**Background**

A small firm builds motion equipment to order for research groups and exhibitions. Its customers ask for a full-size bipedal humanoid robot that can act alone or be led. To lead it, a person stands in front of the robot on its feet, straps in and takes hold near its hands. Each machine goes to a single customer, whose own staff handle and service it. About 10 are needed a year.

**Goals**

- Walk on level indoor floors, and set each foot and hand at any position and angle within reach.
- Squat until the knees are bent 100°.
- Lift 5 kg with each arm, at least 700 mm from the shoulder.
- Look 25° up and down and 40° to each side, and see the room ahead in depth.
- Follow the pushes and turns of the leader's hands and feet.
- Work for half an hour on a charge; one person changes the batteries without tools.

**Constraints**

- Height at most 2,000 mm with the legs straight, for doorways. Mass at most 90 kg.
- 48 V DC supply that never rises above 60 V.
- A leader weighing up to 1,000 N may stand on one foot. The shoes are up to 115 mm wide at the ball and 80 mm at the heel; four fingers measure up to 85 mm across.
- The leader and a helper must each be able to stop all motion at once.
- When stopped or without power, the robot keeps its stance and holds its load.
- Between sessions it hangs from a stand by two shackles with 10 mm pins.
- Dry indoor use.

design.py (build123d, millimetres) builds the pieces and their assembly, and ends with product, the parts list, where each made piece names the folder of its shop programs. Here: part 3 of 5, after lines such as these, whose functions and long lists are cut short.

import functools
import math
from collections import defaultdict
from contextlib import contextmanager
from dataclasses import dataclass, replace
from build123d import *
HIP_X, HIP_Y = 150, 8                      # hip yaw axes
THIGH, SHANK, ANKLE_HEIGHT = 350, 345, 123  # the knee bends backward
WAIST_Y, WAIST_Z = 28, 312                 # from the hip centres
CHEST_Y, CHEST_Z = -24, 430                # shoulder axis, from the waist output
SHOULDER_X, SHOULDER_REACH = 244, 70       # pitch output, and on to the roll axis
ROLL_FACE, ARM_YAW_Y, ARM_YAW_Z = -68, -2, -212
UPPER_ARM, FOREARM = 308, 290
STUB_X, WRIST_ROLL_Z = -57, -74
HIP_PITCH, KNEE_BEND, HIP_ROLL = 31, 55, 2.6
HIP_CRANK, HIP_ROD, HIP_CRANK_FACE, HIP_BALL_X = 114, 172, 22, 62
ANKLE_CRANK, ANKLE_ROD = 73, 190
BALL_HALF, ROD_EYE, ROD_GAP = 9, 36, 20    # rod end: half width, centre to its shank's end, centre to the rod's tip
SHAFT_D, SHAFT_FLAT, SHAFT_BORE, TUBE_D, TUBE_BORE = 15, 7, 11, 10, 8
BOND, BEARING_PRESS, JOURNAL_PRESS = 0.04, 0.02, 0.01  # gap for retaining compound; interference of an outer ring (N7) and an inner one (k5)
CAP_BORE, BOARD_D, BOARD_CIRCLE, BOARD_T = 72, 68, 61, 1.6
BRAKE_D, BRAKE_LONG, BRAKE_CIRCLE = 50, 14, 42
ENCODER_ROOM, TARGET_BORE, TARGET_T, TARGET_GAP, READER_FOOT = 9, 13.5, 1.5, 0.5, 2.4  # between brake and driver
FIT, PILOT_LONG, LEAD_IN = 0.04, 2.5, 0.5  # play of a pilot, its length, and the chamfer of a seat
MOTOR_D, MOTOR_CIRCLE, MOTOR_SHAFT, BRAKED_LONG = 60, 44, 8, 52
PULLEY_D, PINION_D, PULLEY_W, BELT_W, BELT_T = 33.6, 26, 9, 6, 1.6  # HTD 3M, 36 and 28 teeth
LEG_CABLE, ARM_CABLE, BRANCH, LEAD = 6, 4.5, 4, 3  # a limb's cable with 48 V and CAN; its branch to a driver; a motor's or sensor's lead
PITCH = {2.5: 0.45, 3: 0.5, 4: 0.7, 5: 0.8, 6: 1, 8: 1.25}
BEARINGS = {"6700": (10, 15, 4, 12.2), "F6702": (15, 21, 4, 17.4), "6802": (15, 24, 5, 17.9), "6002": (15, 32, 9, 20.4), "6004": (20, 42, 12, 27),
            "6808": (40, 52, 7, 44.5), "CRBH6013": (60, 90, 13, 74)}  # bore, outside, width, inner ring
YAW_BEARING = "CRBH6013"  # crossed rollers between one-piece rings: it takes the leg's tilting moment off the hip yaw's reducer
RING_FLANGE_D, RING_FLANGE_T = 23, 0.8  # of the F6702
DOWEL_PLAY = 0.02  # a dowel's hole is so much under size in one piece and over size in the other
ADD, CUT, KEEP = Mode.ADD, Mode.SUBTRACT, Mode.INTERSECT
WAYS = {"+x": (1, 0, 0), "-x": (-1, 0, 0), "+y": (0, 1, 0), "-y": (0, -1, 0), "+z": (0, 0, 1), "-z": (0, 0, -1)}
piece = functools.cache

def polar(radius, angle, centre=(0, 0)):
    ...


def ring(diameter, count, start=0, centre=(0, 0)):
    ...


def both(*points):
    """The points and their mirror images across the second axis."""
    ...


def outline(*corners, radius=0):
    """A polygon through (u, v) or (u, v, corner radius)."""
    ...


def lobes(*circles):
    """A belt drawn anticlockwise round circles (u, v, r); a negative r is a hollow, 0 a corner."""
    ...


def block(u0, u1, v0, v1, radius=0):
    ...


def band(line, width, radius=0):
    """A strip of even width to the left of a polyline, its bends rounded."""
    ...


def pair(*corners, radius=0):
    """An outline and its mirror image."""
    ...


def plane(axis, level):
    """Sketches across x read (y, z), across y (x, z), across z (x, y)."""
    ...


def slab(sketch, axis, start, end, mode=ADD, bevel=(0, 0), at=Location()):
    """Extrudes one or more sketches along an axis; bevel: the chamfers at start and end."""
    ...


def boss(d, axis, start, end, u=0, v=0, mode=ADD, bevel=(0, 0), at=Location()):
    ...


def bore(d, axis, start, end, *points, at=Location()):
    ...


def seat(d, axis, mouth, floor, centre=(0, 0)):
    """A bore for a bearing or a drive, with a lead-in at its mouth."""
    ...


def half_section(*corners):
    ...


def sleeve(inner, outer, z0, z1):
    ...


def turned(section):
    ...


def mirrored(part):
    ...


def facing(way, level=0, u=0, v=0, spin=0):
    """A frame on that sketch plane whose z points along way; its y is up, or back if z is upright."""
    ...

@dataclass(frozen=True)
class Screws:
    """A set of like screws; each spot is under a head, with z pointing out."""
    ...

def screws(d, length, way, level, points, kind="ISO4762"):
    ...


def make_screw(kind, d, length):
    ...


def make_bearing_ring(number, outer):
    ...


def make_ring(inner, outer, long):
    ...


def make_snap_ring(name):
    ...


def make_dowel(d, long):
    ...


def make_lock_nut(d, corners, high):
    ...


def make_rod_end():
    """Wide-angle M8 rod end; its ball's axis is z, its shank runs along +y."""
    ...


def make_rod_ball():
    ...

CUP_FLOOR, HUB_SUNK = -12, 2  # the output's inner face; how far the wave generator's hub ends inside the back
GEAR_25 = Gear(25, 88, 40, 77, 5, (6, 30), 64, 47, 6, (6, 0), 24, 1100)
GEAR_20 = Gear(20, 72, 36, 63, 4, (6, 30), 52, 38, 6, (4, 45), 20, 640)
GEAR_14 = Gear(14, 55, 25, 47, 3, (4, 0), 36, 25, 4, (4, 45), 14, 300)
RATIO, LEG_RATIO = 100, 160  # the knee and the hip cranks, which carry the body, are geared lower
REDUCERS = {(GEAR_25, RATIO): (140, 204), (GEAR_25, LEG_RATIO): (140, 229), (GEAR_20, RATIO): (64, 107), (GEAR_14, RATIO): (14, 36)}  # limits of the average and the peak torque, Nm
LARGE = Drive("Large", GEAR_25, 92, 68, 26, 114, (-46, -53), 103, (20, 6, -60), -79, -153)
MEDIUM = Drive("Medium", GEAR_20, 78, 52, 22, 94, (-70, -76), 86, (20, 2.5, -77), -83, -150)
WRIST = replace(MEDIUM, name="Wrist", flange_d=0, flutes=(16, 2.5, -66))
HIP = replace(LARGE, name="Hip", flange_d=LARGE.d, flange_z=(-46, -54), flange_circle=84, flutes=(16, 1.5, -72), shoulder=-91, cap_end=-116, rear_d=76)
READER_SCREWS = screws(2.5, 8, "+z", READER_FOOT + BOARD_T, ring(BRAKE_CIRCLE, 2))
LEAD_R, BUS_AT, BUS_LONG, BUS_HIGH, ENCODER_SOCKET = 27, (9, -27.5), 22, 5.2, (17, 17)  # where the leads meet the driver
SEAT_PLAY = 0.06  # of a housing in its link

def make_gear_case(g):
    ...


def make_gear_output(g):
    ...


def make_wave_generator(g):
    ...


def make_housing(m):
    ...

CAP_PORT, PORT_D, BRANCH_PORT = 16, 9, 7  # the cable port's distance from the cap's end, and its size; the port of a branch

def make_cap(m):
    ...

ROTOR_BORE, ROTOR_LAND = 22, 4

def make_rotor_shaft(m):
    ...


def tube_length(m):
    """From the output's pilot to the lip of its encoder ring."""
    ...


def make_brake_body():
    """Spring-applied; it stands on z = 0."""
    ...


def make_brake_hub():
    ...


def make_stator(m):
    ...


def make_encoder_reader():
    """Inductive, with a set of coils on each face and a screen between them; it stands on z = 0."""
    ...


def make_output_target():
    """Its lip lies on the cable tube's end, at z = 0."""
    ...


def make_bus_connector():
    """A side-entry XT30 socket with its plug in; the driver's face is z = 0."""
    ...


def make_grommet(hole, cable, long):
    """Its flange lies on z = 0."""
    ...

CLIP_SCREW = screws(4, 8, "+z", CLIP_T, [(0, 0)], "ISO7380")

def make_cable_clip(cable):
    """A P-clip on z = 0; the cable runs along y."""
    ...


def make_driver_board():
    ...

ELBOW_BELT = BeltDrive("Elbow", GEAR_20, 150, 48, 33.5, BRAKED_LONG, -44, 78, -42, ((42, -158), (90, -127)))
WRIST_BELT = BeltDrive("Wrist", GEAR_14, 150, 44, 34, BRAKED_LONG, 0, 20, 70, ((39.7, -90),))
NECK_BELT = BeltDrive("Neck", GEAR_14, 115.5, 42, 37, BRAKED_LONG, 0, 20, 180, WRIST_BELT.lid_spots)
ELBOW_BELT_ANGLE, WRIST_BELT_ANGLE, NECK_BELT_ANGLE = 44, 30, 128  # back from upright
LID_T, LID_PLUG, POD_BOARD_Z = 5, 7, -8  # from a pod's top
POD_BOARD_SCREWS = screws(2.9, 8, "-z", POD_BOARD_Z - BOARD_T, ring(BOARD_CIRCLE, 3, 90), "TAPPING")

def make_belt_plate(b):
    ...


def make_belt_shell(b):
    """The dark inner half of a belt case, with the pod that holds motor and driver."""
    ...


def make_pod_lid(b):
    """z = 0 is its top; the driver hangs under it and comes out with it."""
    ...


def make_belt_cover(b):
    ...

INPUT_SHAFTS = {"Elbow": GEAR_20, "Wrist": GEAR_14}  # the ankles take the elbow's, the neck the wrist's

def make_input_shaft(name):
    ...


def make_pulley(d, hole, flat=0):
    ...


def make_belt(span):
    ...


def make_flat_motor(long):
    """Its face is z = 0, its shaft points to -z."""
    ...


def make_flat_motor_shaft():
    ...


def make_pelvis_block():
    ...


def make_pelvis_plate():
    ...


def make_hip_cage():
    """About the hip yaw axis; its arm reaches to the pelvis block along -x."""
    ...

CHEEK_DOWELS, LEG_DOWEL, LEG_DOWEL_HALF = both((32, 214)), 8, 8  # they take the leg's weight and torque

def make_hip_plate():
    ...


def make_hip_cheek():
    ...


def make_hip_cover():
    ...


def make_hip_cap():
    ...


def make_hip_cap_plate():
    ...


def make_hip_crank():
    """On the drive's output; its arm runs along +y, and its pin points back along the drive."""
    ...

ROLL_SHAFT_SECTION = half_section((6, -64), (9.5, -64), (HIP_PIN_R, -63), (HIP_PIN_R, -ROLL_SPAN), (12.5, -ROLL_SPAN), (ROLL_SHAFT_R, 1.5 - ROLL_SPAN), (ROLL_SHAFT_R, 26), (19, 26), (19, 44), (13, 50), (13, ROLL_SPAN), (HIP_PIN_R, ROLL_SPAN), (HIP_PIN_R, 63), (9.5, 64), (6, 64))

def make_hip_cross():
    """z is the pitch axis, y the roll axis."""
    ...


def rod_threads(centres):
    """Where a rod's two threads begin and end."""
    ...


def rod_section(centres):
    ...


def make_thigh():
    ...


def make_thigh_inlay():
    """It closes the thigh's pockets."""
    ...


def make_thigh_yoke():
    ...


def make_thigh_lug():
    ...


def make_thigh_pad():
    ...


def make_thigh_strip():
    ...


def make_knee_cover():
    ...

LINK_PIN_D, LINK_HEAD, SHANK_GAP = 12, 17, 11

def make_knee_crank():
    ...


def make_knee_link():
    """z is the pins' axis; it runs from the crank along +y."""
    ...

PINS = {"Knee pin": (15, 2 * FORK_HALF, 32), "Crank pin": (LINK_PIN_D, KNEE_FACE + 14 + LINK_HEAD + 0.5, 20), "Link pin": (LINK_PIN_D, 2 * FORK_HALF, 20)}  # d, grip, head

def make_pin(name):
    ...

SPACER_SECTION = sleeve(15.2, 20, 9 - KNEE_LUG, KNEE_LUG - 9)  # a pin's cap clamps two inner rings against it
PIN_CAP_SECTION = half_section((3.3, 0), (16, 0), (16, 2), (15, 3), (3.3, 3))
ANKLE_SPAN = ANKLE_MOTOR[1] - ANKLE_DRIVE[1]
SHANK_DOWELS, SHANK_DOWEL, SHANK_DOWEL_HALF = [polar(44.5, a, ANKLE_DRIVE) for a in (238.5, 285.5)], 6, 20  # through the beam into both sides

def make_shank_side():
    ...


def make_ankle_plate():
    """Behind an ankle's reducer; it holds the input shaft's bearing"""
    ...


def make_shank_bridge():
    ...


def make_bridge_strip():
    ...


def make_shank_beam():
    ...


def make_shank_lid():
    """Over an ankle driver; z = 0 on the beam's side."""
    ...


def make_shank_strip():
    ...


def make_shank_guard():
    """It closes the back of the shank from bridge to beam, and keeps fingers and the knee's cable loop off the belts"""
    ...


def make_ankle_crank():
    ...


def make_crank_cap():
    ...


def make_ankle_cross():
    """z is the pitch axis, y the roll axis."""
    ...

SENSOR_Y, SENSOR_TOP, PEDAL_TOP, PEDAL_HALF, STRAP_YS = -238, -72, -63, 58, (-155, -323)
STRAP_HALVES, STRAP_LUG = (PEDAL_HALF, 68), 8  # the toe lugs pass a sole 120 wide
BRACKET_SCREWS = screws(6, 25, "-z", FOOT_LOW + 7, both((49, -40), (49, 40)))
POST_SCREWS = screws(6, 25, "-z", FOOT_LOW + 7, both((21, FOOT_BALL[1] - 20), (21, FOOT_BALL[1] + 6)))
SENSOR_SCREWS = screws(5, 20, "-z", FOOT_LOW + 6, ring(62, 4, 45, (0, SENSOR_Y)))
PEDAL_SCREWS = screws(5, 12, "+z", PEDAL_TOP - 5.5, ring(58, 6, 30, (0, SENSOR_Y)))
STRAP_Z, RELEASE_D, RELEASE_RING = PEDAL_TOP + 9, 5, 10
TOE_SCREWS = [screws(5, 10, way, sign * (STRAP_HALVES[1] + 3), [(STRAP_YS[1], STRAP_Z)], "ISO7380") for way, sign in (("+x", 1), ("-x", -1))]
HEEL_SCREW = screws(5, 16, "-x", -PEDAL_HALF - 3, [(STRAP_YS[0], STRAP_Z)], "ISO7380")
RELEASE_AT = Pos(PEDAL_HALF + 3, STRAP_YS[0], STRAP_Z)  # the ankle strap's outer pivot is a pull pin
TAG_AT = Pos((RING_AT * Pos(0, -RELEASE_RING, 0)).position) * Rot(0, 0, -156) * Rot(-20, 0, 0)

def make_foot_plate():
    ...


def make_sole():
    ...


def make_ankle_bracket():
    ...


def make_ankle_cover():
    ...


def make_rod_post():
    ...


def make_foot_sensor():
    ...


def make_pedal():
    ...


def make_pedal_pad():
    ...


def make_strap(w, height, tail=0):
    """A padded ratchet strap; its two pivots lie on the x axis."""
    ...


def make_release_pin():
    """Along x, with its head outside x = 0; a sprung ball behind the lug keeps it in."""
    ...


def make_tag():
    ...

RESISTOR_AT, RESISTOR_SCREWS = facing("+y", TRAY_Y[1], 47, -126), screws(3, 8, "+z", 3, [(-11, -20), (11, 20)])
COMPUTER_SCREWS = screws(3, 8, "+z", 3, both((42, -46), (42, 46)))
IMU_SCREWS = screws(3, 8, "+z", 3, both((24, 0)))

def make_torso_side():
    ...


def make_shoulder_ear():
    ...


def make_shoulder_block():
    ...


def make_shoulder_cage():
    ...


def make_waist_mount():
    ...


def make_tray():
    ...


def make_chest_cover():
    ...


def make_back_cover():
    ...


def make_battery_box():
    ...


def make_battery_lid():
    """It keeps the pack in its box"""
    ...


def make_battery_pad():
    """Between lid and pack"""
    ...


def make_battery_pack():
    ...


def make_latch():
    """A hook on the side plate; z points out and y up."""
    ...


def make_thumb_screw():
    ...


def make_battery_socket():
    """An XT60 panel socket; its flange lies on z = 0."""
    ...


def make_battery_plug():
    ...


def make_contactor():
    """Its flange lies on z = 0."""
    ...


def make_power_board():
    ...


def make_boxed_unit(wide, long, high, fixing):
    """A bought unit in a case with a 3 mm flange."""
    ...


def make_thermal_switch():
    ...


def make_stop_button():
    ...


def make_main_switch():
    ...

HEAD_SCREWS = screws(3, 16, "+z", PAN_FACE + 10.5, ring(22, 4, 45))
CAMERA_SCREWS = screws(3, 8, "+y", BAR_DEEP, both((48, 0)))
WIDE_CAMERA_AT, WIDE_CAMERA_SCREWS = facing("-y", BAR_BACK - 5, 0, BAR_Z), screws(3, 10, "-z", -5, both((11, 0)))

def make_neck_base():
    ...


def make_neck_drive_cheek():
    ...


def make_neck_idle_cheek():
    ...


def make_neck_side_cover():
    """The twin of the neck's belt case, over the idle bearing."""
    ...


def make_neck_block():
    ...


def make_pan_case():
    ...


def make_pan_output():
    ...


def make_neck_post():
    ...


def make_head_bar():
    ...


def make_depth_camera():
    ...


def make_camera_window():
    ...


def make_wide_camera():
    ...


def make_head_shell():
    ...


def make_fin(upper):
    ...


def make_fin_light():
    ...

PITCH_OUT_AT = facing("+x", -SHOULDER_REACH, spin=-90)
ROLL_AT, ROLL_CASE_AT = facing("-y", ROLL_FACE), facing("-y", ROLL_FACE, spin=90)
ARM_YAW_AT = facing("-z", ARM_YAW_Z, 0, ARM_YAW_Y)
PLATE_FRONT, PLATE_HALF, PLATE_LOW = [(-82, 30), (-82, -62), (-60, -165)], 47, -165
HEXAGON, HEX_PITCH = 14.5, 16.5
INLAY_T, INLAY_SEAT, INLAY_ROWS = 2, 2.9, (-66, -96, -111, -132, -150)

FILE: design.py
def plate_front(z):
    (y0, z0), (y1, z1) = PLATE_FRONT[1:]
    return y0 + (y1 - y0) * max(0, (z - z0) / (z1 - z0))


INLAY_SCREWS = screws(3, 6, "-y", PLATE_FRONT[0][0] - INLAY_T, [*both((7, -38)), *[polar(25, a) for a in range(-30, 211, 60)]], "ISO7380")
SLOPE_SCREWS = Screws(3, 8, tuple(facing("-y", round(plate_front(z) - INLAY_SEAT, 1), x, z) for z in INLAY_ROWS for x in (-6.4, 6.4)), "ISO7380")


@piece
def make_shoulder_bracket():
    face, hub = ROLL_FACE - LARGE.flange_z[1], 12 - SHOULDER_REACH
    shape = lobes((0, 0, 57.5), (hub, 33, 0), (hub, -33, 0))
    with BuildPart() as bracket:
        slab(shape, "y", face, 32)
        slab(outline((-36, 40), (-24, face + 9.5, 7), (70, face + 9.5), (70, 40)), "z", -70, 70, CUT)
        boss(64, "x", -SHOULDER_REACH, hub, bevel=(1, 0))
        seat(LARGE.d + SEAT_PLAY, "y", face, 40)
        GEAR_25.take_output(PITCH_OUT_AT, 14, 36, 0)
        bore(10, "x", -80, hub - 1)
        slab(block(hub - 7, -30, -5.5, 5.5, 4.1), "y", -2, 40, CUT)  # cable way
        LARGE.front_screws.moved(ROLL_CASE_AT).tap(0.6)
    return bracket.part


@piece
def make_shoulder_plate():
    top = ARM_YAW_Z - MEDIUM.flange_z[0]
    cells = [(x, z - HEX_PITCH * k) for x, z, count in ((34.5, -41, 7), (20.2, -49.25, 5)) for k in range(count)]
    with BuildPart() as plate:
        slab(outline((-82, 50), (*PLATE_FRONT[1], 200), PLATE_FRONT[2], (50, PLATE_LOW), (50, top), (-50, top), (-50, -118, 20), (ROLL_FACE, -72, 20), (ROLL_FACE, 50)), "x", -PLATE_HALF, PLATE_HALF)
        slab(outline(*both((PLATE_HALF + 0.001, -170), (PLATE_HALF + 0.001, PLATE_HALF, PLATE_HALF - 0.1))), "y", -90, 60, KEEP)
        slab(outline(*both((PLATE_HALF + 0.001, -90), (PLATE_HALF + 0.001, ARM_YAW_Y + PLATE_HALF, PLATE_HALF - 0.1))), "z", -170, 60, KEEP)
        revolve(half_section((63, PLATE_LOW), (110, PLATE_LOW), (110, -100)), Axis.Z, mode=CUT)
        bore(MEDIUM.d + SEAT_PLAY, "z", PLATE_LOW, top, (0, ARM_YAW_Y))
        add([Solid.extrude(plane("y", round(plate_front(z)) + 6) * outline(*ring(HEXAGON / math.cos(math.pi / 6), 6, 0, (x, z)), radius=3.05), (0, -30, 0)) for x, z in both(*cells)], mode=CUT)  # round corners
        bore(3.4, "y", -90, -78, *[polar(34, a) for a in range(-30, 211, 24)])
        GEAR_25.take_output(ROLL_AT, 16, 10, 14)
        slab(block(-3.5, 3.5, -60, 0, 3.4), "y", -90, -73, CUT)  # cable way
        slab(block(-3.5, 3.5, -84, -46, 3.4), "y", -90, -50, CUT)
        MEDIUM.flange_screws.moved(ARM_YAW_AT).tap(12)
        INLAY_SCREWS.tap()
        SLOPE_SCREWS.tap()
    return plate.part


@piece
def make_shoulder_inlay():
    with BuildPart() as inlay:
        slab(band([(-82, 31), *PLATE_FRONT[1:]][::-1], INLAY_T, 200), "x", -31, 31)
        slab(lobes((0, 0, 29.5), (-18, -34, -7), (-6, -153, 4), (6, -153, 4), (18, -34, -7)), "y", -90, -50, KEEP)
        bore(30, "y", -90, PLATE_FRONT[0][0] - INLAY_T + 0.8)
        add([Solid.make_cylinder(3, INLAY_SEAT - 0.8, Plane(s).offset(0.8 - INLAY_SEAT)) for s in SLOPE_SCREWS.spots])
        INLAY_SCREWS.clear()
        SLOPE_SCREWS.clear()
    return inlay.part


# ================================================================ elbow and forearm: the origin is on the elbow axis
ELBOW_FACE, BLADE_X, WRIST_FACE = -2, (-8, 4), 10
ELBOW_AT, ELBOW_BELT_AT = facing("-x", ELBOW_FACE), facing("-x", ELBOW_FACE, spin=ELBOW_BELT_ANGLE)
ELBOW_TOP = UPPER_ARM + ARM_YAW_Z
WRIST_BELT_AT = facing("-x", WRIST_FACE, 0, -FOREARM, WRIST_BELT_ANGLE)
FOREARM_LINE = [(-27, 40), (-27, -38), (-43, -76), (-43, -172), (2, -238), (2, -340)]
FOREARM_SCREWS = screws(3, 8, "-x", FOREARM_LINE[2][0] - 1.5, [(y, z) for y in (11, 25) for z in (-90, -158)], "ISO7380")
FOREARM_HUB_SCREWS = screws(3, 8, "-x", FOREARM_LINE[0][0] - 1.5, [(-2, -28), (21, -28), (-21, 0), (21, 0)], "ISO7380")
FOREARM_CLIP_AT = facing("+y", 35, -36, -124)


@piece
def make_elbow_bracket():
    under = ELBOW_TOP - 17
    with BuildPart() as bracket:
        slab(lobes((0, 0, 38), (45, 58, -22), (23, under + 1, 0), (-23, under + 1, 0), (-45, 58, -22)), "x", *BLADE_X)
        boss(58, "z", under, ELBOW_TOP, bevel=(0, 1))
        seat(GEAR_20.d + FIT, "x", BLADE_X[1], ELBOW_FACE + 2)
        bore(GEAR_20.out_d + 2, "x", -20, 10)
        GEAR_20.take_output(facing("-z", ELBOW_TOP), 25, 0, 0)
        bore(10, "z", under - 14, ELBOW_TOP + 3)
        slab(block(-6, 6, under - 28, under - 2, 5.9), "x", -20, 10, CUT)  # cable way
        ELBOW_BELT.case_screws.moved(ELBOW_BELT_AT).tap(4)
    return bracket.part


def forearm_outline(inset=0):
    return lobes((0, 0, 32 - inset), (-44, -72, -45 - inset), (-44, -197, -45 - inset), (0, -FOREARM, 32 - inset), (-25, -207, 60 - inset), (-25, -70, 60 - inset))


@piece
def make_forearm():
    inner, (_, y, z) = FOREARM_LINE[2][0], WRIST_BELT.cover_screws.moved(WRIST_BELT_AT).spots[1].position
    with BuildPart() as arm:
        slab(forearm_outline(), "x", -50, 22)
        slab(band(FOREARM_LINE, 14, 26), "y", -50, 50, KEEP)
        boss(GEAR_20.out_d, "x", FOREARM_LINE[0][0] + 14, ELBOW_FACE)
        GEAR_20.take_output(ELBOW_AT, 25, 10, 26)
        seat(GEAR_14.d + FIT, "x", FOREARM_LINE[-1][0] + 14, WRIST_FACE + 2, (0, -FOREARM))
        bore(GEAR_14.out_d + 2, "x", -10, 30, (0, -FOREARM))
        slab(block(8, 28, -151, -97, 6.1), "x", inner - 1, inner + 10, CUT)
        slab(lobes((y + 1.5, z, 5.1), (y + 12, z, 5.1)), "x", -50, 22, CUT)  # a notch in the rear edge lets a driver reach one screw of the belt's cover
        WRIST_BELT.case_screws.moved(WRIST_BELT_AT).tap(3)
        for fixing in (FOREARM_SCREWS, FOREARM_HUB_SCREWS, CLIP_SCREW.moved(FOREARM_CLIP_AT)):
            fixing.tap()
    return arm.part


@piece
def make_forearm_inlay():
    with BuildPart() as inlay:
        slab(forearm_outline(6), "x", -50, 22)
        slab(band([(-20.5, -205), *FOREARM_LINE[3::-1]], 1.5, 26), "y", -50, 50, KEEP)
        FOREARM_SCREWS.clear()
        FOREARM_HUB_SCREWS.clear()
    return inlay.part


# ================================================================ wrist: the origin is where wrist pitch and roll cross
WRIST_OUT_AT, WRIST_ROLL_AT = facing("-x", WRIST_FACE - STUB_X), facing("-z", WRIST_ROLL_Z)
GRIP_X, GRIP_PLATE_Z, GRIP_SENSOR_TOP = -82, (-22, -15), 28
SLEEVE_D, SLEEVE_PAD, HUB_X = 85, (-42, -26), (44, 59)
SLEEVE_SCREWS = screws(5, 20, "-z", SLEEVE_PAD[0] + 6, [(52, -5.5), (52, 5.5)])
SLEEVE_DOWELS, SLEEVE_DOWEL = [(52, -14.5), (52, 14.5)], 6
STUB_SCREWS = [screws(3, 10, way, sign * 33.5, [(0, GRIP_PLATE_Z[0] - 6.5)]) for way, sign in (("+y", 1), ("-y", -1))]
GRIP_SENSOR_SCREWS = screws(4, 12, "-z", GRIP_PLATE_Z[0] + 4, ring(48, 4, 45, (GRIP_X, 0)))
GRIP_SCREWS = screws(4, 10, "+z", GRIP_SENSOR_TOP + 3, both((26, 0))).moved(Pos(GRIP_X, 0, 0))
BUTTON_POINTS, BUTTON_Y, BUTTON_LONG = both((15.5, 60)), -57, 23
GRIP_HOLE = (-27, 63, 13, 51)
STUB_LONG = 99
STUB_SECTION = half_section((32.03, -22), (35.5, -22), (36.5, -23), (36.5, -58), (41, -63, 6), (43, -71, 8), (35, -90, 26), (13, -STUB_LONG, 26), (0, -STUB_LONG), (0, -92), (22, -92), (32.03, -82))


@piece
def make_wrist_sleeve():
    low = WRIST_ROLL_Z - 6
    with BuildPart() as part:
        boss(SLEEVE_D, "z", WRIST_ROLL_Z, -2, bevel=(2, 0))
        boss(SLEEVE_D - 8, "z", low, WRIST_ROLL_Z, bevel=(1.5, 0))
        slab(outline((-50, -36), (-10, -28, 90), (44, -2), (44, 0), (-50, 0)), "y", -50, 50, CUT)
        slab(block(30, HUB_X[1], -20, 20), "z", *SLEEVE_PAD)
        fillet([e for e in part.edges().filter_by(Axis.Z) if 35 < e.center().X < 42 and abs(e.center().Y) > 10], 6.1)
        bore(WRIST.d + SEAT_PLAY, "z", WRIST_ROLL_Z + 2, 0)
        bore(GEAR_20.out_d + 1, "z", low, 0)
        WRIST.case_screws.moved(WRIST_ROLL_AT).clear(5)
        SLEEVE_SCREWS.clear(7)
        bore(SLEEVE_DOWEL + DOWEL_PLAY, "z", *SLEEVE_PAD, *SLEEVE_DOWELS)
    return part.part


@piece
def make_wrist_hub():
    low = SLEEVE_PAD[1]
    with BuildPart() as hub:
        slab(outline((-20, low), (20, low), (20, 20, 19.9), (-20, 20, 19.9)), "x", *HUB_X)
        boss(GEAR_14.out_d, "x", HUB_X[1], WRIST_FACE - STUB_X)
        GEAR_14.take_output(WRIST_OUT_AT, 25, 7, 24)
        SLEEVE_SCREWS.tap()
        bore(SLEEVE_DOWEL - DOWEL_PLAY, "z", low, low + 9, *SLEEVE_DOWELS)
    return hub.part


@piece
def make_grip_plate():
    """The origin is on the wrist roll's output face."""
    low, top = GRIP_PLATE_Z
    with BuildPart() as plate:
        slab(lobes((0, 0, 36.5), (-42, 48, -22), (GRIP_X, 0, 35), (-42, -48, -22)), "z", low, top)
        boss(GEAR_20.out_d, "z", top, 0, bevel=(0, 1))
        boss(64, "z", low - 13, low, bevel=(1, 0))
        GEAR_20.take_output(facing("-z", spin=90), 25, 20, 40)
        slab(block(GRIP_X + 8, 0, -3.2, 3.2, 3.1), "z", -40, low + 5, CUT)  # cable way
        slab(block(GRIP_X - 8, GRIP_X + 16, -8, 8, 6.1), "z", low, top, CUT)
        GRIP_SENSOR_SCREWS.clear(5)
        for fixing in STUB_SCREWS:
            fixing.tap()
    return plate.part


@piece
def make_stub():
    with BuildPart() as stub:
        revolve(STUB_SECTION, Axis.Z)
        slab(pair((36, -79), (50, -79), (50, -70), (36, -70)), "y", -50, 50, CUT)
        slab(pair((4, -12), (20, -12), (20, 12), (4, 12), radius=5.1), "z", -STUB_LONG - 1, -90, CUT)  # they leave a bar, the closed eye for a load's hook
        for fixing in STUB_SCREWS:
            fixing.clear(5)
    return stub.part

@piece
def make_grip_sensor():
    with BuildPart() as sensor:
        boss(70, "z", GRIP_PLATE_Z[1], GRIP_SENSOR_TOP, GRIP_X, 0, bevel=(0, 1))
        GRIP_SENSOR_SCREWS.tap()
        GRIP_SCREWS.tap()
    return sensor.part


@piece
def make_grip():
    low, x, (u, v), (front, back, sill, bar) = GRIP_SENSOR_TOP, GRIP_X, BUTTON_POINTS[0], GRIP_HOLE
    buttons = [(x + u, v) for u, v in BUTTON_POINTS]
    with BuildPart() as grip:
        slab(outline((front - 12, low + 2, 10), (back + 12, low + 2, 14), (back + 12, low + bar + 13, 18), (front - 12, low + bar + 13, 18)), "x", x - 9, x + 9, bevel=(3, 3))
        slab(block(front, back, low + sill, low + bar, 9), "x", x - 10, x + 10, CUT)
        boss(68, "z", low, low + 7, x, 0, bevel=(0, 2))
        slab(lobes((x + u, v, 13.5), (x, v + 21, -11), (x - u, v, 13.5), (x, v - 21, -11)), "y", BUTTON_Y, front, bevel=(2, 1))
        bore(16.1, "y", BUTTON_Y, front, *buttons)
        bore(22, "y", BUTTON_Y + 3, front + 1, *buttons)  # for the nuts and leads
        bore(4, "z", v - 16, v, *[(u, front - 3.5) for u, _ in buttons])
        GRIP_SCREWS.clear(5)
    return grip.part


@piece
def make_button():
    return turned(half_section((0, -BUTTON_LONG), (8, -BUTTON_LONG), (8, 0), (9, 0), (9, 1.5), (7, 1.5), (7, 4, 1.5), (0, 4.5)))


# ================================================================ the pieces
def made(shape, material, finish, symmetry="x", **more):
    """symmetry: the piece's own axis across which it is symmetric, or "twin" if it comes left and right."""
    return dict(shape=shape, symmetry=symmetry, sheet=dict(material=material, finish=finish, **more))


def bought(shape, name, finish=None, grams=None, symmetry="x", **more):
    return dict(shape=shape, symmetry=symmetry, sheet=dict(bought=name, **({"finish": finish} if finish else {}), **({"grams": grams} if grams else {}), **more))


def thread(d, start, end, male=False, pitch=None):
    return {"male": male, "d": d, "pitch": pitch or PITCH[d], "from": list(start), "to": list(end)}


def threads_for(*fixings, depth):
    """The tapped holes of a bought unit, each as deep as its screw's tip and 1.5 more."""
    return [thread(f.d, (s * Pos(0, 0, depth - f.length)).position, (s * Pos(0, 0, -f.length - 1.5)).position) for f in fixings for s in f.spots]


AL, AL_HARD, STEEL, NYLON = "aluminium 6061-T6", "aluminium 7075-T6", "alloy steel 42CrMo4", "PA12"
BRIGHT, BLACK_AL, DARK, SLATE, NIGHT, BLACK = "aluminium", "black paint", "#43484e paint", "#66747e paint", "#24272d paint", "#17181b paint"
ENCODER, RELEASE = "dual inductive absolute encoder kit, 3.3 V, SPI", "detent pull pin 5 x 11 with ring and woven tag"
P = functools.partial
PIECES = {
    "Pelvis block": made(make_pelvis_block, AL_HARD, BRIGHT),
    "Pelvis plate": made(make_pelvis_plate, AL_HARD, BRIGHT),
    "Hip cage": made(make_hip_cage, AL_HARD, BRIGHT, "y"),
    "Hip plate": made(make_hip_plate, AL_HARD, BRIGHT),
    "Hip cheek": made(make_hip_cheek, AL_HARD, BRIGHT, "y"),
    "Hip cover": made(make_hip_cover, NYLON, DARK, "y"),
    "Hip cap": made(make_hip_cap, NYLON, "#c4c6c8 paint", "twin"),
    "Hip cap plate": made(make_hip_cap_plate, NYLON, "#c8964b paint"),
    "Hip crank": made(make_hip_crank, AL_HARD, BLACK_AL, "twin"),
    "Hip cross": made(make_hip_cross, AL_HARD, BRIGHT),
    "Hip roll shaft": made(P(turned, ROLL_SHAFT_SECTION), AL_HARD, BRIGHT),
    "Hip rod": made(P(turned, rod_section(HIP_ROD)), "stainless steel 303", "stainless steel", threads=[thread(8, (0, 0, a), (0, 0, b), True) for a, b in rod_threads(HIP_ROD)]),
    "Ankle rod": made(P(turned, rod_section(ANKLE_ROD)), "stainless steel 303", "stainless steel", threads=[thread(8, (0, 0, a), (0, 0, b), True) for a, b in rod_threads(ANKLE_ROD)]),
    "Thigh": made(make_thigh, AL_HARD, BRIGHT, "twin"),
    "Thigh yoke": made(make_thigh_yoke, AL_HARD, BRIGHT),
    "Thigh lug": made(make_thigh_lug, AL_HARD, BRIGHT),
    "Thigh pad": made(make_thigh_pad, NYLON, DARK),
    "Thigh inlay": made(make_thigh_inlay, "ABS", "#43484e plastic"),
    "Thigh strip": made(make_thigh_strip, NYLON, BLACK),
    "Knee cover": made(make_knee_cover, NYLON, DARK, "twin"),
    "Knee crank": made(make_knee_crank, AL_HARD, BRIGHT),
    "Knee link": made(make_knee_link, AL_HARD, BRIGHT, "z"),
    **{name: made(P(make_pin, name), "stainless steel 303", "stainless steel") for name in ("Knee pin", "Link pin")},
    "Crank pin": made(P(make_pin, "Crank pin"), STEEL, "nickel steel"),  # it is overhung
    "Bearing spacer": made(P(turned, SPACER_SECTION), AL, BRIGHT),
    "Pin cap": made(P(turned, PIN_CAP_SECTION), "stainless steel 303", "stainless steel"),
    "Shank side": made(make_shank_side, AL_HARD, BRIGHT, "twin"),
    "Shank bridge": made(make_shank_bridge, AL_HARD, BRIGHT),
    "Shank beam": made(make_shank_beam, AL_HARD, BRIGHT),
    "Shank lid": made(make_shank_lid, NYLON, SLATE),
    "Shank strip": made(make_shank_strip, NYLON, DARK),
    "Shank guard": made(make_shank_guard, NYLON, DARK),
    "Bridge strip": made(make_bridge_strip, "ABS", "#43484e plastic"),
    "Ankle bearing plate": made(make_ankle_plate, AL, BRIGHT),
    "Ankle crank": made(make_ankle_crank, AL_HARD, BRIGHT),
    "Crank cap": made(make_crank_cap, AL, BRIGHT),
    "Ankle cross": made(make_ankle_cross, AL_HARD, BRIGHT),
    "Ankle bracket": made(make_ankle_bracket, AL_HARD, BRIGHT, "y"),
    "Ankle cover": made(make_ankle_cover, NYLON, SLATE, "y"),
    "Rod post": made(make_rod_post, AL_HARD, BRIGHT),
    "Foot plate": made(make_foot_plate, AL, BRIGHT),
    "Battery pad": made(make_battery_pad, "foam", "#202020 plastic"),
    "Sole": made(make_sole, "rubber", "black rubber"),
    "Pedal": made(make_pedal, AL, BRIGHT),
    "Pedal pad": made(make_pedal_pad, "rubber", "black rubber"),
    "Torso side": made(make_torso_side, AL, BLACK_AL, "twin"),
    "Shoulder ear": made(make_shoulder_ear, AL, BRIGHT, "twin"),
    "Shoulder block": made(make_shoulder_block, AL, BRIGHT),
    "Shoulder cage": made(make_shoulder_cage, AL, BRIGHT),
    "Waist mount": made(make_waist_mount, AL, BLACK_AL),
    "Tray": made(make_tray, AL, BRIGHT),
    "Chest cover": made(make_chest_cover, NYLON, DARK),
    "Back cover": made(make_back_cover, NYLON, DARK),
    "Battery box": made(make_battery_box, NYLON, DARK, "y"),
    "Battery lid": made(make_battery_lid, "ABS", "#24272d plastic", "y"),
    "Battery latch": made(make_latch, AL, BRIGHT),
    "Power board": made(make_power_board, "FR4", "green plastic"),
    "Driver board": made(make_driver_board, "FR4", "green plastic"),
    "Neck base": made(make_neck_base, AL, BRIGHT),
    "Neck drive cheek": made(make_neck_drive_cheek, AL, BRIGHT),
    "Neck idle cheek": made(make_neck_idle_cheek, AL, BRIGHT),
    "Neck side cover": made(make_neck_side_cover, NYLON, DARK),
    "Neck block": made(make_neck_block, AL, BRIGHT),
    "Neck post": made(make_neck_post, AL, BRIGHT),
    "Head bar": made(make_head_bar, AL, BRIGHT),
    "Head shell": made(make_head_shell, NYLON, BLACK),
    "Upper fin": made(P(make_fin, True), NYLON, BLACK, "twin"),
    "Lower fin": made(P(make_fin, False), NYLON, BLACK, "twin"),
    "Elbow pod lid": made(P(make_pod_lid, ELBOW_BELT), NYLON, NIGHT, "twin"),
    "Pod lid": made(P(make_pod_lid, WRIST_BELT), NYLON, NIGHT),
    "Fin accent": made(make_fin_light, "resin", "#e09a28 plastic"),
    "Shoulder bracket": made(make_shoulder_bracket, AL_HARD, BRIGHT, "z"),
    "Shoulder plate": made(make_shoulder_plate, AL, BRIGHT),
    "Shoulder inlay": made(make_shoulder_inlay, NYLON, DARK),
    "Elbow bracket": made(make_elbow_bracket, AL_HARD, BRIGHT, "twin"),
    "Forearm": made(make_forearm, AL_HARD, BRIGHT, "twin"),
    "Forearm inlay": made(make_forearm_inlay, NYLON, DARK, "twin"),
    "Wrist sleeve": made(make_wrist_sleeve, AL, BRIGHT, "y"),
    "Wrist hub": made(make_wrist_hub, AL_HARD, BRIGHT, "y"),
    "Grip plate": made(make_grip_plate, AL, BRIGHT, "twin"),
    "Stub": made(make_stub, AL, BRIGHT),
    "Grip": made(make_grip, NYLON, BLACK, "twin"),
    **{f"{name} input shaft": made(P(make_input_shaft, name), STEEL, "blackened steel") for name in INPUT_SHAFTS},
    "Rod end": bought(make_rod_end, "wide-angle rod end M8, 35 degrees", "stainless steel", 38, threads=[thread(8, (0, ROD_EYE, 0), (0, ROD_GAP - 3, 0))]),
    "Rod ball": bought(make_rod_ball, "wide-angle rod end M8, 35 degrees", "stainless steel", 20),
    "Lock nut": bought(P(make_lock_nut, 8, 15, 4), "ISO4035 M8"),
    "Strap nut": bought(P(make_lock_nut, 5, 9.2, 2.7), "ISO4035 M5"),
    "Dowel": bought(P(turned, sleeve(0, 3, 0, 10)), "ISO2338 3x10"),
    **{name: bought(P(make_dowel, d, long), f"ISO2338 {d}x{long}") for name, d, long in (("Leg dowel", LEG_DOWEL, 2 * LEG_DOWEL_HALF), ("Shank dowel", SHANK_DOWEL, 2 * SHANK_DOWEL_HALF), ("Wrist dowel", SLEEVE_DOWEL, 16))},
    "Thumb screw": bought(make_thumb_screw, "knurled thumb screw DIN 464 M4 x 10", "stainless steel", 8, threads=[thread(4, (0, 0, 0), (0, 0, -10), True)]),
    "Pin washer": bought(P(make_ring, 6.4, 18, 1.6), "large washer ISO7093 M6", "stainless steel", 3),
    "Shim": bought(P(make_ring, 15.1, 21, 2), "support washer DIN 988 15 x 21 x 2", "steel", 2.6),
    "Bore snap ring": bought(P(make_snap_ring, "BR24"), "snap ring BR24 for a bore of 24, 1.75 x 1", "blackened steel", 1, material="spring steel", flexible=True),
    "Shaft snap ring": bought(P(make_snap_ring, "WR15"), "snap ring WR15 for a shaft of 15, 1.75 x 1.2", "blackened steel", 0.8, material="spring steel", flexible=True),
    "Link bush": bought(P(make_ring, LINK_PIN_D + 0.04, 14.04, 10), "wrapped plain bush 12 x 14 x 10, PTFE lined", "bronze", 3),
    **{name: bought(P(make_grommet, hole, cable, long), f"split rubber cable grommet {hole} x {long}, bore {cable}", "black rubber", 0.4, material="rubber")
       for name, hole, cable, long in (("Grommet", PORT_D, ARM_CABLE, 4), ("Wide grommet", PORT_D, LEG_CABLE, 4), ("Long grommet", PORT_D, LEG_CABLE, 7), ("Small grommet", BRANCH_PORT, BRANCH, 4))},
    **{name: bought(P(make_cable_clip, cable), f"nylon P-clip {cable}", "black plastic", 0.6) for name, cable in (("Leg cable clip", LEG_CABLE), ("Arm cable clip", ARM_CABLE))},
    "Bus connector": bought(make_bus_connector, "XT30PW side-entry socket with its plug, 15 A, 30 A peak", "#e0b020 plastic", 2.5),
    "Battery socket": bought(make_battery_socket, "XT60E panel socket, 60 A", "#202020 plastic", 6),
    "Battery plug": bought(make_battery_plug, "XT60 plug, 60 A", "#202020 plastic", 5),
    "Contactor": bought(make_contactor, "sealed DC contactor 100 A, coil 48 V 5 W, with auxiliary contact", "#202020 plastic", 170),
    "Brake resistor": bought(P(make_boxed_unit, 15, 50, 16, RESISTOR_SCREWS), "aluminium-housed resistor 4.7 ohm 50 W", "#c8a040 paint", 32),
    "Thermal switch": bought(make_thermal_switch, "bimetal thermal switch, NC, opens at 100 degrees C, 48 V DC 1 A, with leads", "black plastic", 2),
    "Board spacer": bought(P(make_ring, 3.2, 6, 6), "nylon spacer 3.2 x 6 x 6", "white plastic", 0.2),
    "Encoder reader": bought(make_encoder_reader, ENCODER, "green plastic", 6),
    "Motor encoder ring": bought(P(make_ring, TARGET_BORE, 34, TARGET_T), ENCODER, "copper", 3),
    "Output encoder ring": bought(make_output_target, ENCODER, "copper", 4),
    "Joint pulley": bought(P(make_pulley, PULLEY_D, SHAFT_D + BOND, SHAFT_FLAT + BOND / 2), "HTD 3M pulley 36 teeth, D-bore 15", BRIGHT, 16),
    "Motor pulley": bought(P(make_pulley, PINION_D, MOTOR_SHAFT + BOND, 3.5 + BOND / 2), "HTD 3M pulley 28 teeth, D-bore 8", BRIGHT, 12),
    "Pan actuator": bought(make_pan_case, "hollow servo actuator 48 V 60 W, bore 14, 36:1, 3 Nm rated, 9 Nm peak, 3 Nm brake, CAN with terminator", "black paint", 290),
    "Pan output": bought(make_pan_output, "hollow servo actuator 48 V 60 W, bore 14, 36:1, 3 Nm rated, 9 Nm peak, 3 Nm brake, CAN with terminator", "steel", 50, threads=threads_for(HEAD_SCREWS, depth=5.5)),
    "Depth camera": bought(make_depth_camera, "stereo depth camera 5 V 3 W USB 3", "#d0d2d4 paint", 170, threads=threads_for(CAMERA_SCREWS, depth=4)),
    "Camera window": bought(make_camera_window, "stereo depth camera 5 V 3 W USB 3", "#101018 plastic", 8),
    "Camera ring": bought(P(make_ring, 11, 15, 1.4), "stereo depth camera 5 V 3 W USB 3", "#e8e8e8 plastic", 1),
    "Wide camera": bought(make_wide_camera, "wide-angle camera 5 V 1 W USB", "#d0d2d4 paint", 35, threads=threads_for(WIDE_CAMERA_SCREWS, depth=5)),
    "Wide camera lens": bought(P(turned, sleeve(0, 33, 0, 1.5)), "wide-angle camera 5 V 1 W USB", "#101018 plastic", 3),
    "Battery pack": bought(make_battery_pack, "lithium-ion pack 13S2P 48 V 10 Ah 30 A with protection circuit, limiter for parallel use and thermistor", "#2c4f9e plastic", 2100, "y"),
    "Computer": bought(P(make_boxed_unit, 76, 100, 36, COMPUTER_SCREWS), "fanless control computer 12 V 25 W with 5 CAN buses, 2 outputs, 2 inputs and USB 3", "black paint", 420),
    "Inertial unit": bought(P(make_boxed_unit, 38, 34, 18, IMU_SCREWS), "inertial measurement unit 5 V 0.5 W USB", "#d06020 paint", 35),
    "Stop button": bought(make_stop_button, "emergency stop switch 22 mm, 2 NC contacts", "#c0281e plastic", 45, threads=[thread(22, (0, 0, 0), (0, 0, -34), True, 1)]),
    "Stop button nut": bought(P(make_ring, 22, 29, 5), "ring nut M22 x 1", "#202020 plastic", 2, threads=[thread(22, (0, 0, 0), (0, 0, 5), False, 1)]),
    "Main switch": bought(make_main_switch, "latching push button switch 16 mm, 48 V DC 2 A", "stainless steel", 16, threads=[thread(16, (0, 0, 0), (0, 0, -24), True, 1)]),
    "Main switch nut": bought(P(make_ring, 16, 21, 3), "ring nut M16 x 1", "stainless steel", 3, threads=[thread(16, (0, 0, 0), (0, 0, 3), False, 1)]),
    "Red button": bought(make_button, "latching stop switch 16 mm red, NC contact, 48 V DC 1 A, with leads", "#d02828 plastic", 8, threads=[thread(16, (0, 0, 0), (0, 0, -BUTTON_LONG), True, 1)]),
    "Yellow button": bought(make_button, "push button switch 16 mm yellow, with leads", "#e0cc28 plastic", 8, threads=[thread(16, (0, 0, 0), (0, 0, -BUTTON_LONG), True, 1)]),
    "Foot sensor": bought(make_foot_sensor, "six-axis force sensor 2000 N, 48 V 1 W, CAN with terminator", BRIGHT, 340, threads=threads_for(SENSOR_SCREWS, PEDAL_SCREWS, depth=8)),
    "Grip sensor": bought(make_grip_sensor, "six-axis force sensor 300 N, 48 V 1 W, CAN with terminator", "#3a3a3c paint", 230, "y", threads=threads_for(GRIP_SENSOR_SCREWS, GRIP_SCREWS, depth=7)),
    "Ankle strap": bought(P(make_strap, STRAP_HALVES[0], 104), "padded ratchet ankle strap", "#18181a plastic", 120, "y"),
    "Toe strap": bought(P(make_strap, STRAP_HALVES[1], 60, 80), "padded ratchet toe strap", "#18181a plastic", 90, "y"),
    "Release pin": bought(make_release_pin, RELEASE, "stainless steel", 8, "y"),
    "Release tag": bought(make_tag, RELEASE, "#c02838 plastic", 4, material="fabric"),
}
for number in BEARINGS:
    for outer, part in enumerate(("inner", "outer")):
        listed = number in ("6802", "6002", "6004")
        title = f"crossed roller bearing {number} UU, 60 x 90 x 13, sealed, 24.3 kN static" if number == YAW_BEARING else f"ball bearing {number}-2RS"
        PIECES[f"Bearing {number} {part}"] = bought(P(make_bearing_ring, number, outer), f"BEARING {number}" if listed else title, None if listed else "steel", None if listed else {"6700": 1, "F6702": 2, "6808": 16, YAW_BEARING: 165}[number])
for (g, ratio), (average, peak) in REDUCERS.items():
    title = f"strain wave reducer size {g.size}, {ratio}:1, {average} Nm average, {peak} Nm peak, cup type, hollow, flangeless, with crossed roller bearing"
    PIECES[f"Reducer {g.size} i{ratio} case"] = bought(P(make_gear_case, g), title, "steel", round(g.grams * 0.55))
    PIECES[f"Reducer {g.size} i{ratio} output"] = bought(P(make_gear_output, g), title, "steel", round(g.grams * 0.3), threads=[thread(g.out_screw, (*p, 0), (*p, -10.5)) for p in ring(g.out_circle, *g.out_holes)])
    PIECES[f"Wave generator {g.size} i{ratio}"] = bought(P(make_wave_generator, g), title, "steel", round(g.grams * 0.15))
for name, holds in (("Brake", 1.3), ("Small brake", 0.8)):  # each slips before its reducer's peak is reached
    title = f"spring-applied brake 48 V 6 W, {holds} Nm, with hub"
    PIECES[f"{name} body"] = bought(make_brake_body, title, "blackened steel", 120, threads=threads_for(READER_SCREWS.moved(Pos(0, 0, BRAKE_LONG)), depth=4))
    PIECES[f"{name} hub"] = bought(make_brake_hub, title, "steel", 18)
for m, title, grams in ((LARGE, "frameless motor 68 x 26, 48 V 400 W, 1.25 Nm", 330), (MEDIUM, "frameless motor 52 x 22, 48 V 200 W, 0.54 Nm", 135)):
    PIECES[f"{m.name} cap"] = made(P(make_cap, m), AL, BRIGHT)
    PIECES[f"{m.name} rotor shaft"] = made(P(make_rotor_shaft, m), STEEL, "blackened steel")
    PIECES[f"{m.name} cable tube"] = made(P(make_ring, TUBE_BORE, TUBE_D, tube_length(m)), AL, BRIGHT)
    PIECES[f"{m.name} stator"] = bought(P(make_stator, m), title, "copper", round(grams * 0.75))
    PIECES[f"{m.name} rotor"] = bought(P(make_ring, ROTOR_BORE, m.stator_d * 0.62, m.stator_long - 5), title, "steel", round(grams * 0.25))
for m in (LARGE, MEDIUM, WRIST, HIP):
    PIECES[f"{m.name} housing"] = made(P(make_housing, m), AL, BRIGHT)
for long, label, brake, grams in ((BRAKED_LONG, "Braked motor", " and 0.7 Nm brake", 490), (BRAKED_LONG, "Wrist motor", " and 0.2 Nm brake", 440)):
    title = f"brushless flat motor 60 mm, 48 V 200 W, 0.54 Nm, with battery-less multi-turn absolute encoder{brake}"
    PIECES[label] = bought(P(make_flat_motor, long), title, "#8d9094 paint", grams - 17, threads=[thread(4, (*p, 0), (*p, 8)) for p in ring(MOTOR_CIRCLE, 4)])
    PIECES[f"{label} shaft"] = bought(make_flat_motor_shaft, title, "steel", 17)
for b in (ELBOW_BELT, WRIST_BELT, NECK_BELT):
    PIECES[f"{b.name} motor plate"] = made(P(make_belt_plate, b), AL, BLACK_AL)
    PIECES[f"{b.name} shell"] = made(P(make_belt_shell, b), NYLON, NIGHT, "x" if b is NECK_BELT else "twin")
    PIECES[f"{b.name} belt cover"] = made(P(make_belt_cover, b), NYLON, DARK if b is NECK_BELT else SLATE)
for name, span in (("Elbow", ELBOW_BELT.span), ("Wrist", WRIST_BELT.span), ("Neck", NECK_BELT.span), ("Ankle", ANKLE_SPAN)):
    PIECES[f"{name} belt"] = bought(P(make_belt, span), f"HTD 3M timing belt {3 * round((2 * span + 96) / 3)} x {BELT_W}", "black rubber", 6, material="rubber")


# ================================================================ laying out: every copy's place, body and step
def flipped(frame):
    """The frame seen in a mirror across x, made right-handed again."""
    p = Plane(frame)
    return Plane((-p.origin.X, p.origin.Y, p.origin.Z), (p.x_dir.X, -p.x_dir.Y, -p.x_dir.Z), (-p.z_dir.X, p.z_dir.Y, p.z_dir.Z)).location


def listed(vector):
    return [round(v, 4) + 0.0 for v in vector]


class Robot:
    def __init__(self):
        self.places, self.shapes, self.sheets, self.bodies = defaultdict(list), {}, {}, defaultdict(list)
        self.order, self.mirrors, self.groups = [], [], 0
        self.joins, self.joints, self.loops, self.couples, self.drives, self.tools, self.cables, self.stops = [], [], [], [], [], [], [], []

    @contextmanager
    def mirror(self, frame=Location(), on=True):
        """What is put meanwhile is mirrored across the frame's x."""
        self.mirrors += [frame] * on
        yield
        del self.mirrors[len(self.mirrors) - on:]

    @property
    def hand(self):
        """-1 in a mirror: for places on a piece that isn't mirrored itself."""
        return (-1) ** len(self.mirrors)

    def world(self, frame):
        for about in reversed(self.mirrors):
            frame = about * flipped(about.inverse() * frame)
        return frame

    def point(self, frame, *at):
        return listed(self.world(frame * Pos(*at or (0, 0, 0))).position)

    def way(self, frame, way):
        return listed((Vector(self.point(frame, *(Vector(WAYS.get(way, way)) * 1000))) - Vector(self.point(frame))).normalized())

    def copy(self, name, frame, body):
        entry, odd, frame = PIECES[name], len(self.mirrors) % 2, self.world(frame)
        shape = entry["shape"]
        if entry["symmetry"] == "twin":
            name, shape = f"{name} {'right' if odd else 'left'}", (lambda: mirrored(entry["shape"]())) if odd else shape
        elif odd:
            frame = frame * {"x": Location(), "y": Rot(0, 0, 180), "z": Rot(0, 180, 0)}[entry["symmetry"]]
        self.shapes.setdefault(name, shape)
        self.sheets.setdefault(name, {**entry["sheet"], **({} if "bought" in entry["sheet"] else {"folder": name.lower().replace(" ", "_")})})
        self.places[name].append(frame)
        self.bodies[body].append(f"{name}-{len(self.places[name])}")
        return self.bodies[body][-1]

    def step(self, copies, frame=None, way="+z", travel=40, **more):
        self.order.append({"put": copies, **({"from": self.way(frame, way), "travel": travel} if frame and self.order else {}), **more})

    def put(self, name, frame, body, way="+z", travel=40, join=None, to=None):
        copy = self.copy(name, frame, body)
        self.step([copy], frame, way, travel)
        if join:
            self.join(join, copy, to)
        return copy

    def unit(self, parts, way="+z", travel=40):
        """The parts of one bought unit, (name, frame, body) each."""
        copies = [self.copy(*part) for part in parts]
        self.step(copies, parts[0][1], way, travel)
        return copies

    def join(self, how, *copies):
        self.joins.append([*copies, how])

    def screw(self, fixing, frame, body, travel=None):
        PIECES.setdefault(fixing.name, bought(P(make_screw, fixing.kind, fixing.d, fixing.length), fixing.name))
        self.step([self.copy(fixing.name, frame * s, body) for s in fixing.spots], frame * fixing.spots[0], "+z", travel or fixing.length + 2)

    @contextmanager
    def group(self, name, frame=None, way="+z", travel=60):
        """Built aside, then put as one."""
        self.groups += 1
        outer, self.order, name = self.order, [], f"{name} {self.groups}"
        yield
        self.order, steps = outer, self.order
        first = not self.order
        self.order.append({"group": name, "steps": steps})
        self.order.append({"put": [f"@{name}"], **({} if first else {"from": self.way(frame, way), "travel": travel})})

    def axis(self, frame, way):
        return [v * self.hand + 0.0 for v in self.way(frame, way)]

    def hinge(self, name, on, moves, frame, way="+z", limits=None, pose=0):
        self.joints.append({"name": name, "type": "hinge", "on": on, "moves": moves, "at": self.point(frame), "axis": self.axis(frame, way),
                            **({"range": [round(v - pose, 1) for v in limits]} if limits else {})})

    def rate(self, joint, by, rated, peak, speed, brake=False, along=None):
        self.drives.append({"joint": joint, "by": by, "rated": rated, "peak": peak, "speed": speed, "brake": brake, **({"with": along} if along else {})})

    def bearing(self, number, frame, inner, outer, way="+z", travel=20):
        return self.unit([(f"Bearing {number} inner", frame, inner), (f"Bearing {number} outer", frame, outer)], way, travel)

    def cable(self, d, *points, finish="black rubber"):
        """Each point is (body, frame, place, direction)."""
        self.cables.append({"d": d, "finish": finish, "through": [[body, self.point(frame, *at), self.way(frame, way)] for body, frame, at, way in points]})


robot = Robot()


def lift(z):
    return Pos(0, 0, z)


def reducer(g, ratio, joint, case_at, out_at, fixed, moving, rotor, wave=None):
    """Puts the unit, and gears its wave generator to the joint; wave: that one, if it sits on its shaft already."""
    size = f"{g.size} i{ratio}"
    case, output = robot.unit([(f"Reducer {size} case", case_at, fixed), (f"Reducer {size} output", out_at, moving)], "+z", 60)
    wave = wave or robot.put(f"Wave generator {size}", case_at, rotor, "-z", 30)
    robot.hinge(rotor, fixed, rotor, case_at)
    robot.couples.append({"follows": rotor, "drive": joint, "ratio": -ratio, "between": [wave, output], "unit": True})
    return case, output, wave


def dowel(g, out_at, moving, output):
    robot.put("Dowel", out_at * Pos(*g.dowel_point, -5), moving, "+z", 8, "press", output)


def dowels(name, way, level, points, frame, body, into, travel=10):
    for p in points:
        robot.put(name, frame * facing(way, level, *p), body, "+z", travel, "press", into)


def clip(name, at, body):
    robot.put(name, at, body, "+z", 10)
    robot.screw(CLIP_SCREW, at, body)


def driver(at, body, travel=10):
    """The board, with its parts toward +z."""
    with robot.group("driver", at, "+z", travel):
        board = robot.put("Driver board", at, body)
        robot.put("Bus connector", at * Pos(BUS_AT[0] * robot.hand, BUS_AT[1], BOARD_T), body, "+z", 5, "solder", board)


def behind(at, level):
    return at * lift(level) * Rot(0, 180, 0)


def module(m, joint, case_at, out_at, fixed, moving, way, travel, cap=0, port=False, ratio=RATIO, grommet="Grommet"):
    """Builds a coaxial drive aside and puts it; cap: how far its cap is turned, None for none; port: the cable enters its side."""
    rotor, (size, brake) = f"{joint} rotor", ("Large", "Brake") if m.gear is GEAR_25 else ("Medium", "Small brake")
    with robot.group(f"{joint} drive", case_at, way, travel):
        housing = robot.put(f"{m.name} housing", case_at, fixed)
        inner, outer = robot.bearing("6802", case_at * lift(m.bearing_z), rotor, fixed, "+z", 50)
        robot.put("Bore snap ring", case_at * lift(m.bore_ring_z), fixed, "+z", 50, "snap", housing)
        stator = robot.put(f"{size} stator", case_at * lift(m.stator_z), fixed, "+z", 40, "glue", housing)
        with robot.group("rotor", case_at, "+z", 70):
            shaft = robot.put(f"{size} rotor shaft", case_at, rotor)
            magnets = robot.put(f"{size} rotor", case_at * lift(m.stator_z + 3), rotor, "+z", 50, "glue", shaft)
        robot.put("Shaft snap ring", case_at * lift(m.shaft_ring_z), rotor, "-z", 30, "snap", shaft)
        with robot.group("reducer", case_at, "+z", 100):
            parts = reducer(m.gear, ratio, joint, case_at, out_at, fixed, moving, rotor)
            tube = robot.put(f"{size} cable tube", out_at * lift(-3 - tube_length(m)), moving, "-z", 45, "glue", parts[1])
            dowel(m.gear, out_at, moving, parts[1])
        if m.flange_d:
            robot.screw(m.case_screws, case_at, fixed)
        robot.join("press", outer, housing)
        robot.join("press", inner, shaft)
        robot.join("glue", parts[2], shaft)
        back = behind(case_at, m.brake_z)
        _, hub = robot.unit([(f"{brake} body", back, fixed), (f"{brake} hub", back * lift(0.1), rotor)], "+z", 30)
        robot.join("glue", hub, shaft)
        robot.screw(m.brake_screws, case_at, fixed, 25)
        robot.put("Motor encoder ring", behind(case_at, m.target_z), rotor, "+z", 10, "glue", shaft)
        robot.put("Encoder reader", behind(case_at, m.brake_back), fixed, "+z", 10)
        robot.screw(READER_SCREWS, behind(case_at, m.brake_back), fixed)
        robot.put("Output encoder ring", behind(out_at, -3 - tube_length(m)), moving, "+z", 10, "glue", tube)
        driver(behind(case_at, m.end), fixed)
        if m is not HIP:
            robot.screw(m.board_screws(), case_at, fixed)
        if cap is not None:
            lid = robot.put(f"{size} cap", case_at * Rot(0, 0, cap), fixed, "-z", 30)
            robot.screw(m.cap_screw, case_at * Rot(0, 0, cap), fixed)
            entry = facing("+y", m.d / 2, 0, m.cap_end + CAP_PORT) if port else facing("-z", m.cap_end)
            robot.put(grommet, case_at * Rot(0, 0, cap) * entry, fixed, "+z", 6, "press", lid)
    module_leads(m, case_at, fixed)
    return [stator, magnets]


def belt_input(g, joint, case_at, out_at, fixed, moving, plate):
    """Built up on its plate, so that each press has an anvil: flanged bearing, input shaft, wave generator and nose bearing; the reducer slides over them."""
    name, rotor = next(name for name, gear in INPUT_SHAFTS.items() if gear is g), f"{joint} input"
    flanged = robot.bearing("F6702", case_at * lift(RING_FLANGE_T - g.long - BEARINGS["F6702"][2]), rotor, fixed, "+z", 8)
    shaft = robot.put(f"{name} input shaft", case_at, rotor, "+z", 20, "press", flanged[0])
    wave = robot.put(f"Wave generator {g.size} i{RATIO}", case_at, rotor, "+z", 30, "glue", shaft)
    nose = robot.bearing("6700", case_at * lift(CUP_FLOOR), rotor, moving, "+z", 10)
    with robot.group("reducer", case_at, "+z", 60):
        _, output, _ = reducer(g, RATIO, joint, case_at, out_at, fixed, moving, rotor, wave)
        dowel(g, out_at, moving, output)
    robot.join("press", flanged[1], plate)
    robot.join("press", nose[0], shaft)
    robot.join("glue", nose[1], output)
    return shaft


def belt_stage(name, joint, case_at, span, level, fixed, shaft, motor_shaft):
    wheel = robot.put("Joint pulley", case_at * lift(level), f"{joint} input", "-z", 12, "glue", shaft)
    pinion = robot.put("Motor pulley", case_at * Pos(0, span, level), f"{joint} rotor", "-z", 12, "glue", motor_shaft)
    belt = robot.copy(f"{name} belt", case_at * lift(level), fixed)
    robot.step([belt], in_place="wound")  # an endless belt: it is slipped over the pulleys with the motor slid in, then tensioned
    robot.hinge(f"{joint} rotor", fixed, f"{joint} rotor", case_at * Pos(0, span, 0))
    robot.couples.append({"follows": f"{joint} rotor", "drive": f"{joint} input", "between": [pinion, wheel], "belt": belt})


def belt_drive(b, motor, joint, at, out_at, fixed, moving):
    """The whole case comes from outside onto its link."""
    with robot.group(f"{joint} drive", at, "-z", 70):
        plate = robot.put(f"{b.name} motor plate", at, fixed)
        shaft = belt_input(b.gear, joint, at, out_at, fixed, moving, plate)
        by = robot.unit([(motor, at * Pos(0, b.span, b.back), fixed), (f"{motor} shaft", at * Pos(0, b.span, b.back), f"{joint} rotor")], "+z", 25)
        robot.screw(b.motor_screws, at, fixed)
        shell = robot.put(f"{b.name} shell", at, fixed, "+z", 70)
        robot.put("Small grommet", at * b.port_at, fixed, "+z", 6, "press", shell)
        with robot.group("pod lid", at, "+z", 18):
            robot.put("Elbow pod lid" if b is ELBOW_BELT else "Pod lid", at * b.lid_at, fixed)
            driver(behind(at * b.board_at, POD_BOARD_Z), fixed)
            robot.screw(POD_BOARD_SCREWS, at * b.lid_at, fixed)
        robot.screw(b.lid_screws, at * b.lid_at, fixed, 15)
    robot.screw(b.case_screws, at, fixed)
    belt_stage(b.name, joint, at, b.span, b.pulley_z, fixed, shaft, by[1])
    robot.put(f"{b.name} belt cover", at, fixed, "-z", 25)
    robot.screw(b.cover_screws, at, fixed, 80 if b is WRIST_BELT else 30 if b is NECK_BELT else 65)
    pod_lead(b, at, fixed)
    return by


def crank_spin(frame, radius, z, target, length):
    """How far a crank on that frame is turned when its rod reaches the target, with its pin to the front."""
    t = (frame.inverse() * target).position
    far, flat = math.hypot(t.X, t.Y), length ** 2 - (t.Z - z) ** 2
    swing = math.degrees(math.acos((radius ** 2 + far ** 2 - flat) / (2 * radius * far)))
    return min((math.degrees(math.atan2(t.Y, t.X)) - 90 + s for s in (swing, -swing)), key=lambda a: (frame * Rot(0, 0, a) * Pos(0, radius, 0)).position.Y)


def aimed(start, end):
    """At start, with y toward end and z as near to start's z as it can be."""
    y = (end.position - start.position).normalized()
    x = y.cross(Plane(start).z_dir).normalized()
    return Plane(start.position, x, x.cross(y)).location

def push_rod(piece_name, name, top, bottom, crank, link):
    """A rod with its two ends, set to length; top and bottom are the balls' frames."""
    with robot.group(name, top, "-z", 30):
        robot.put(piece_name, aimed(top, bottom) * facing("+y", ROD_GAP), name)
        for here, there, body in ((top, bottom, crank), (bottom, top, link)):
            eye = aimed(here, there)
            robot.put("Lock nut", eye * facing("+y", ROD_EYE), name, "-z", 22)
            robot.unit([("Rod end", eye, name), ("Rod ball", here, body)], "-y", 18)
    robot.joints.append({"name": name, "type": "ball", "on": crank, "moves": name, "at": robot.point(top), "axis": robot.way(aimed(top, bottom), "+y")})
    robot.loops.append({"between": [name, link], "type": "ball", "at": robot.point(bottom), "axis": robot.way(bottom, "+z")})


def pin_joint(name, frame, body, cap):
    """frame: under the pin's head."""
    grip = PINS[name][1]
    robot.put(name, frame, body, "+z", grip + 2)
    far = frame * lift(-grip) * Rot(0, 180, 0)
    robot.put(cap, far, body, "+z", 5)
    robot.screw(screws(6, 12, "+z", 3 if cap == "Pin cap" else 1.6, [(0, 0)], "ISO7380"), far, body)


def leg_frames(hip, yaw):
    """hip yaw, cross, thigh, shank, ankle cross and foot, with the sole level; and the ankle's roll and pitch."""
    turned_hip = hip * Rot(0, 0, yaw)
    cross = turned_hip * Rot(HIP_PITCH, 0, 0)
    thigh = cross * Rot(0, -HIP_ROLL, 0)
    shank = thigh * lift(-THIGH) * Rot(-KNEE_BEND, 0, 0)
    up = (shank.inverse() * lift(1)).position - shank.inverse().position
    roll, pitch = math.degrees(math.atan2(up.X, up.Z)), -math.degrees(math.asin(up.Y))
    ankle = shank * lift(-SHANK) * Rot(0, roll, 0)
    return turned_hip, cross, thigh, shank, ankle, ankle * Rot(pitch, 0, 0), roll, pitch


PELVIS = Pos(0, HIP_Y, ANKLE_HEIGHT - leg_frames(Location(), 0)[5].position.Z)
TORSO = PELVIS * Pos(0, WAIST_Y + CHEST_Y, WAIST_Z + CHEST_Z)
SIDES = {1: "left", -1: "right"}


def build_foot(s, at):
    foot = f"{s} foot"
    with robot.group("foot", at, "-z", 120):
        plate = robot.put("Foot plate", at, foot)
        robot.put("Rod post", at, foot, "+z", 10)
        robot.screw(POST_SCREWS, at, foot, 30)
        robot.put("Foot sensor", at, foot, "+z", 10)
        robot.screw(SENSOR_SCREWS, at, foot, 30)
        pedal = robot.put("Pedal", at, foot, "+z", 10)
        robot.screw(PEDAL_SCREWS, at, foot, 20)
        for y in STRAP_YS:
            robot.put("Pedal pad", at * Pos(0, y, PEDAL_TOP), foot, "+z", 20, "glue", pedal)
        for name, y, lean, buckle in zip(("Ankle strap", "Toe strap"), STRAP_YS, (-12, 26), (0, 180)):
            robot.put(name, at * Pos(0, y, STRAP_Z) * Rot(lean, 0, 0) * Rot(0, 0, buckle), foot, "+z", 30)
        for fixing in (*TOE_SCREWS, HEEL_SCREW):
            robot.screw(fixing, at, foot)
        robot.put("Strap nut", at * facing("+x", STRAP_LUG - PEDAL_HALF, STRAP_YS[0], STRAP_Z), foot, "+z", 8)
        pin, _ = robot.unit([("Release pin", at * RELEASE_AT, foot), ("Release tag", at * RELEASE_AT * TAG_AT, foot)], "+x", 18)
        robot.join("snap", pin, pedal)
    robot.screw(BRACKET_SCREWS, at, foot, 30)
    robot.put("Sole", at, foot, "-z", 10, "glue", plate)
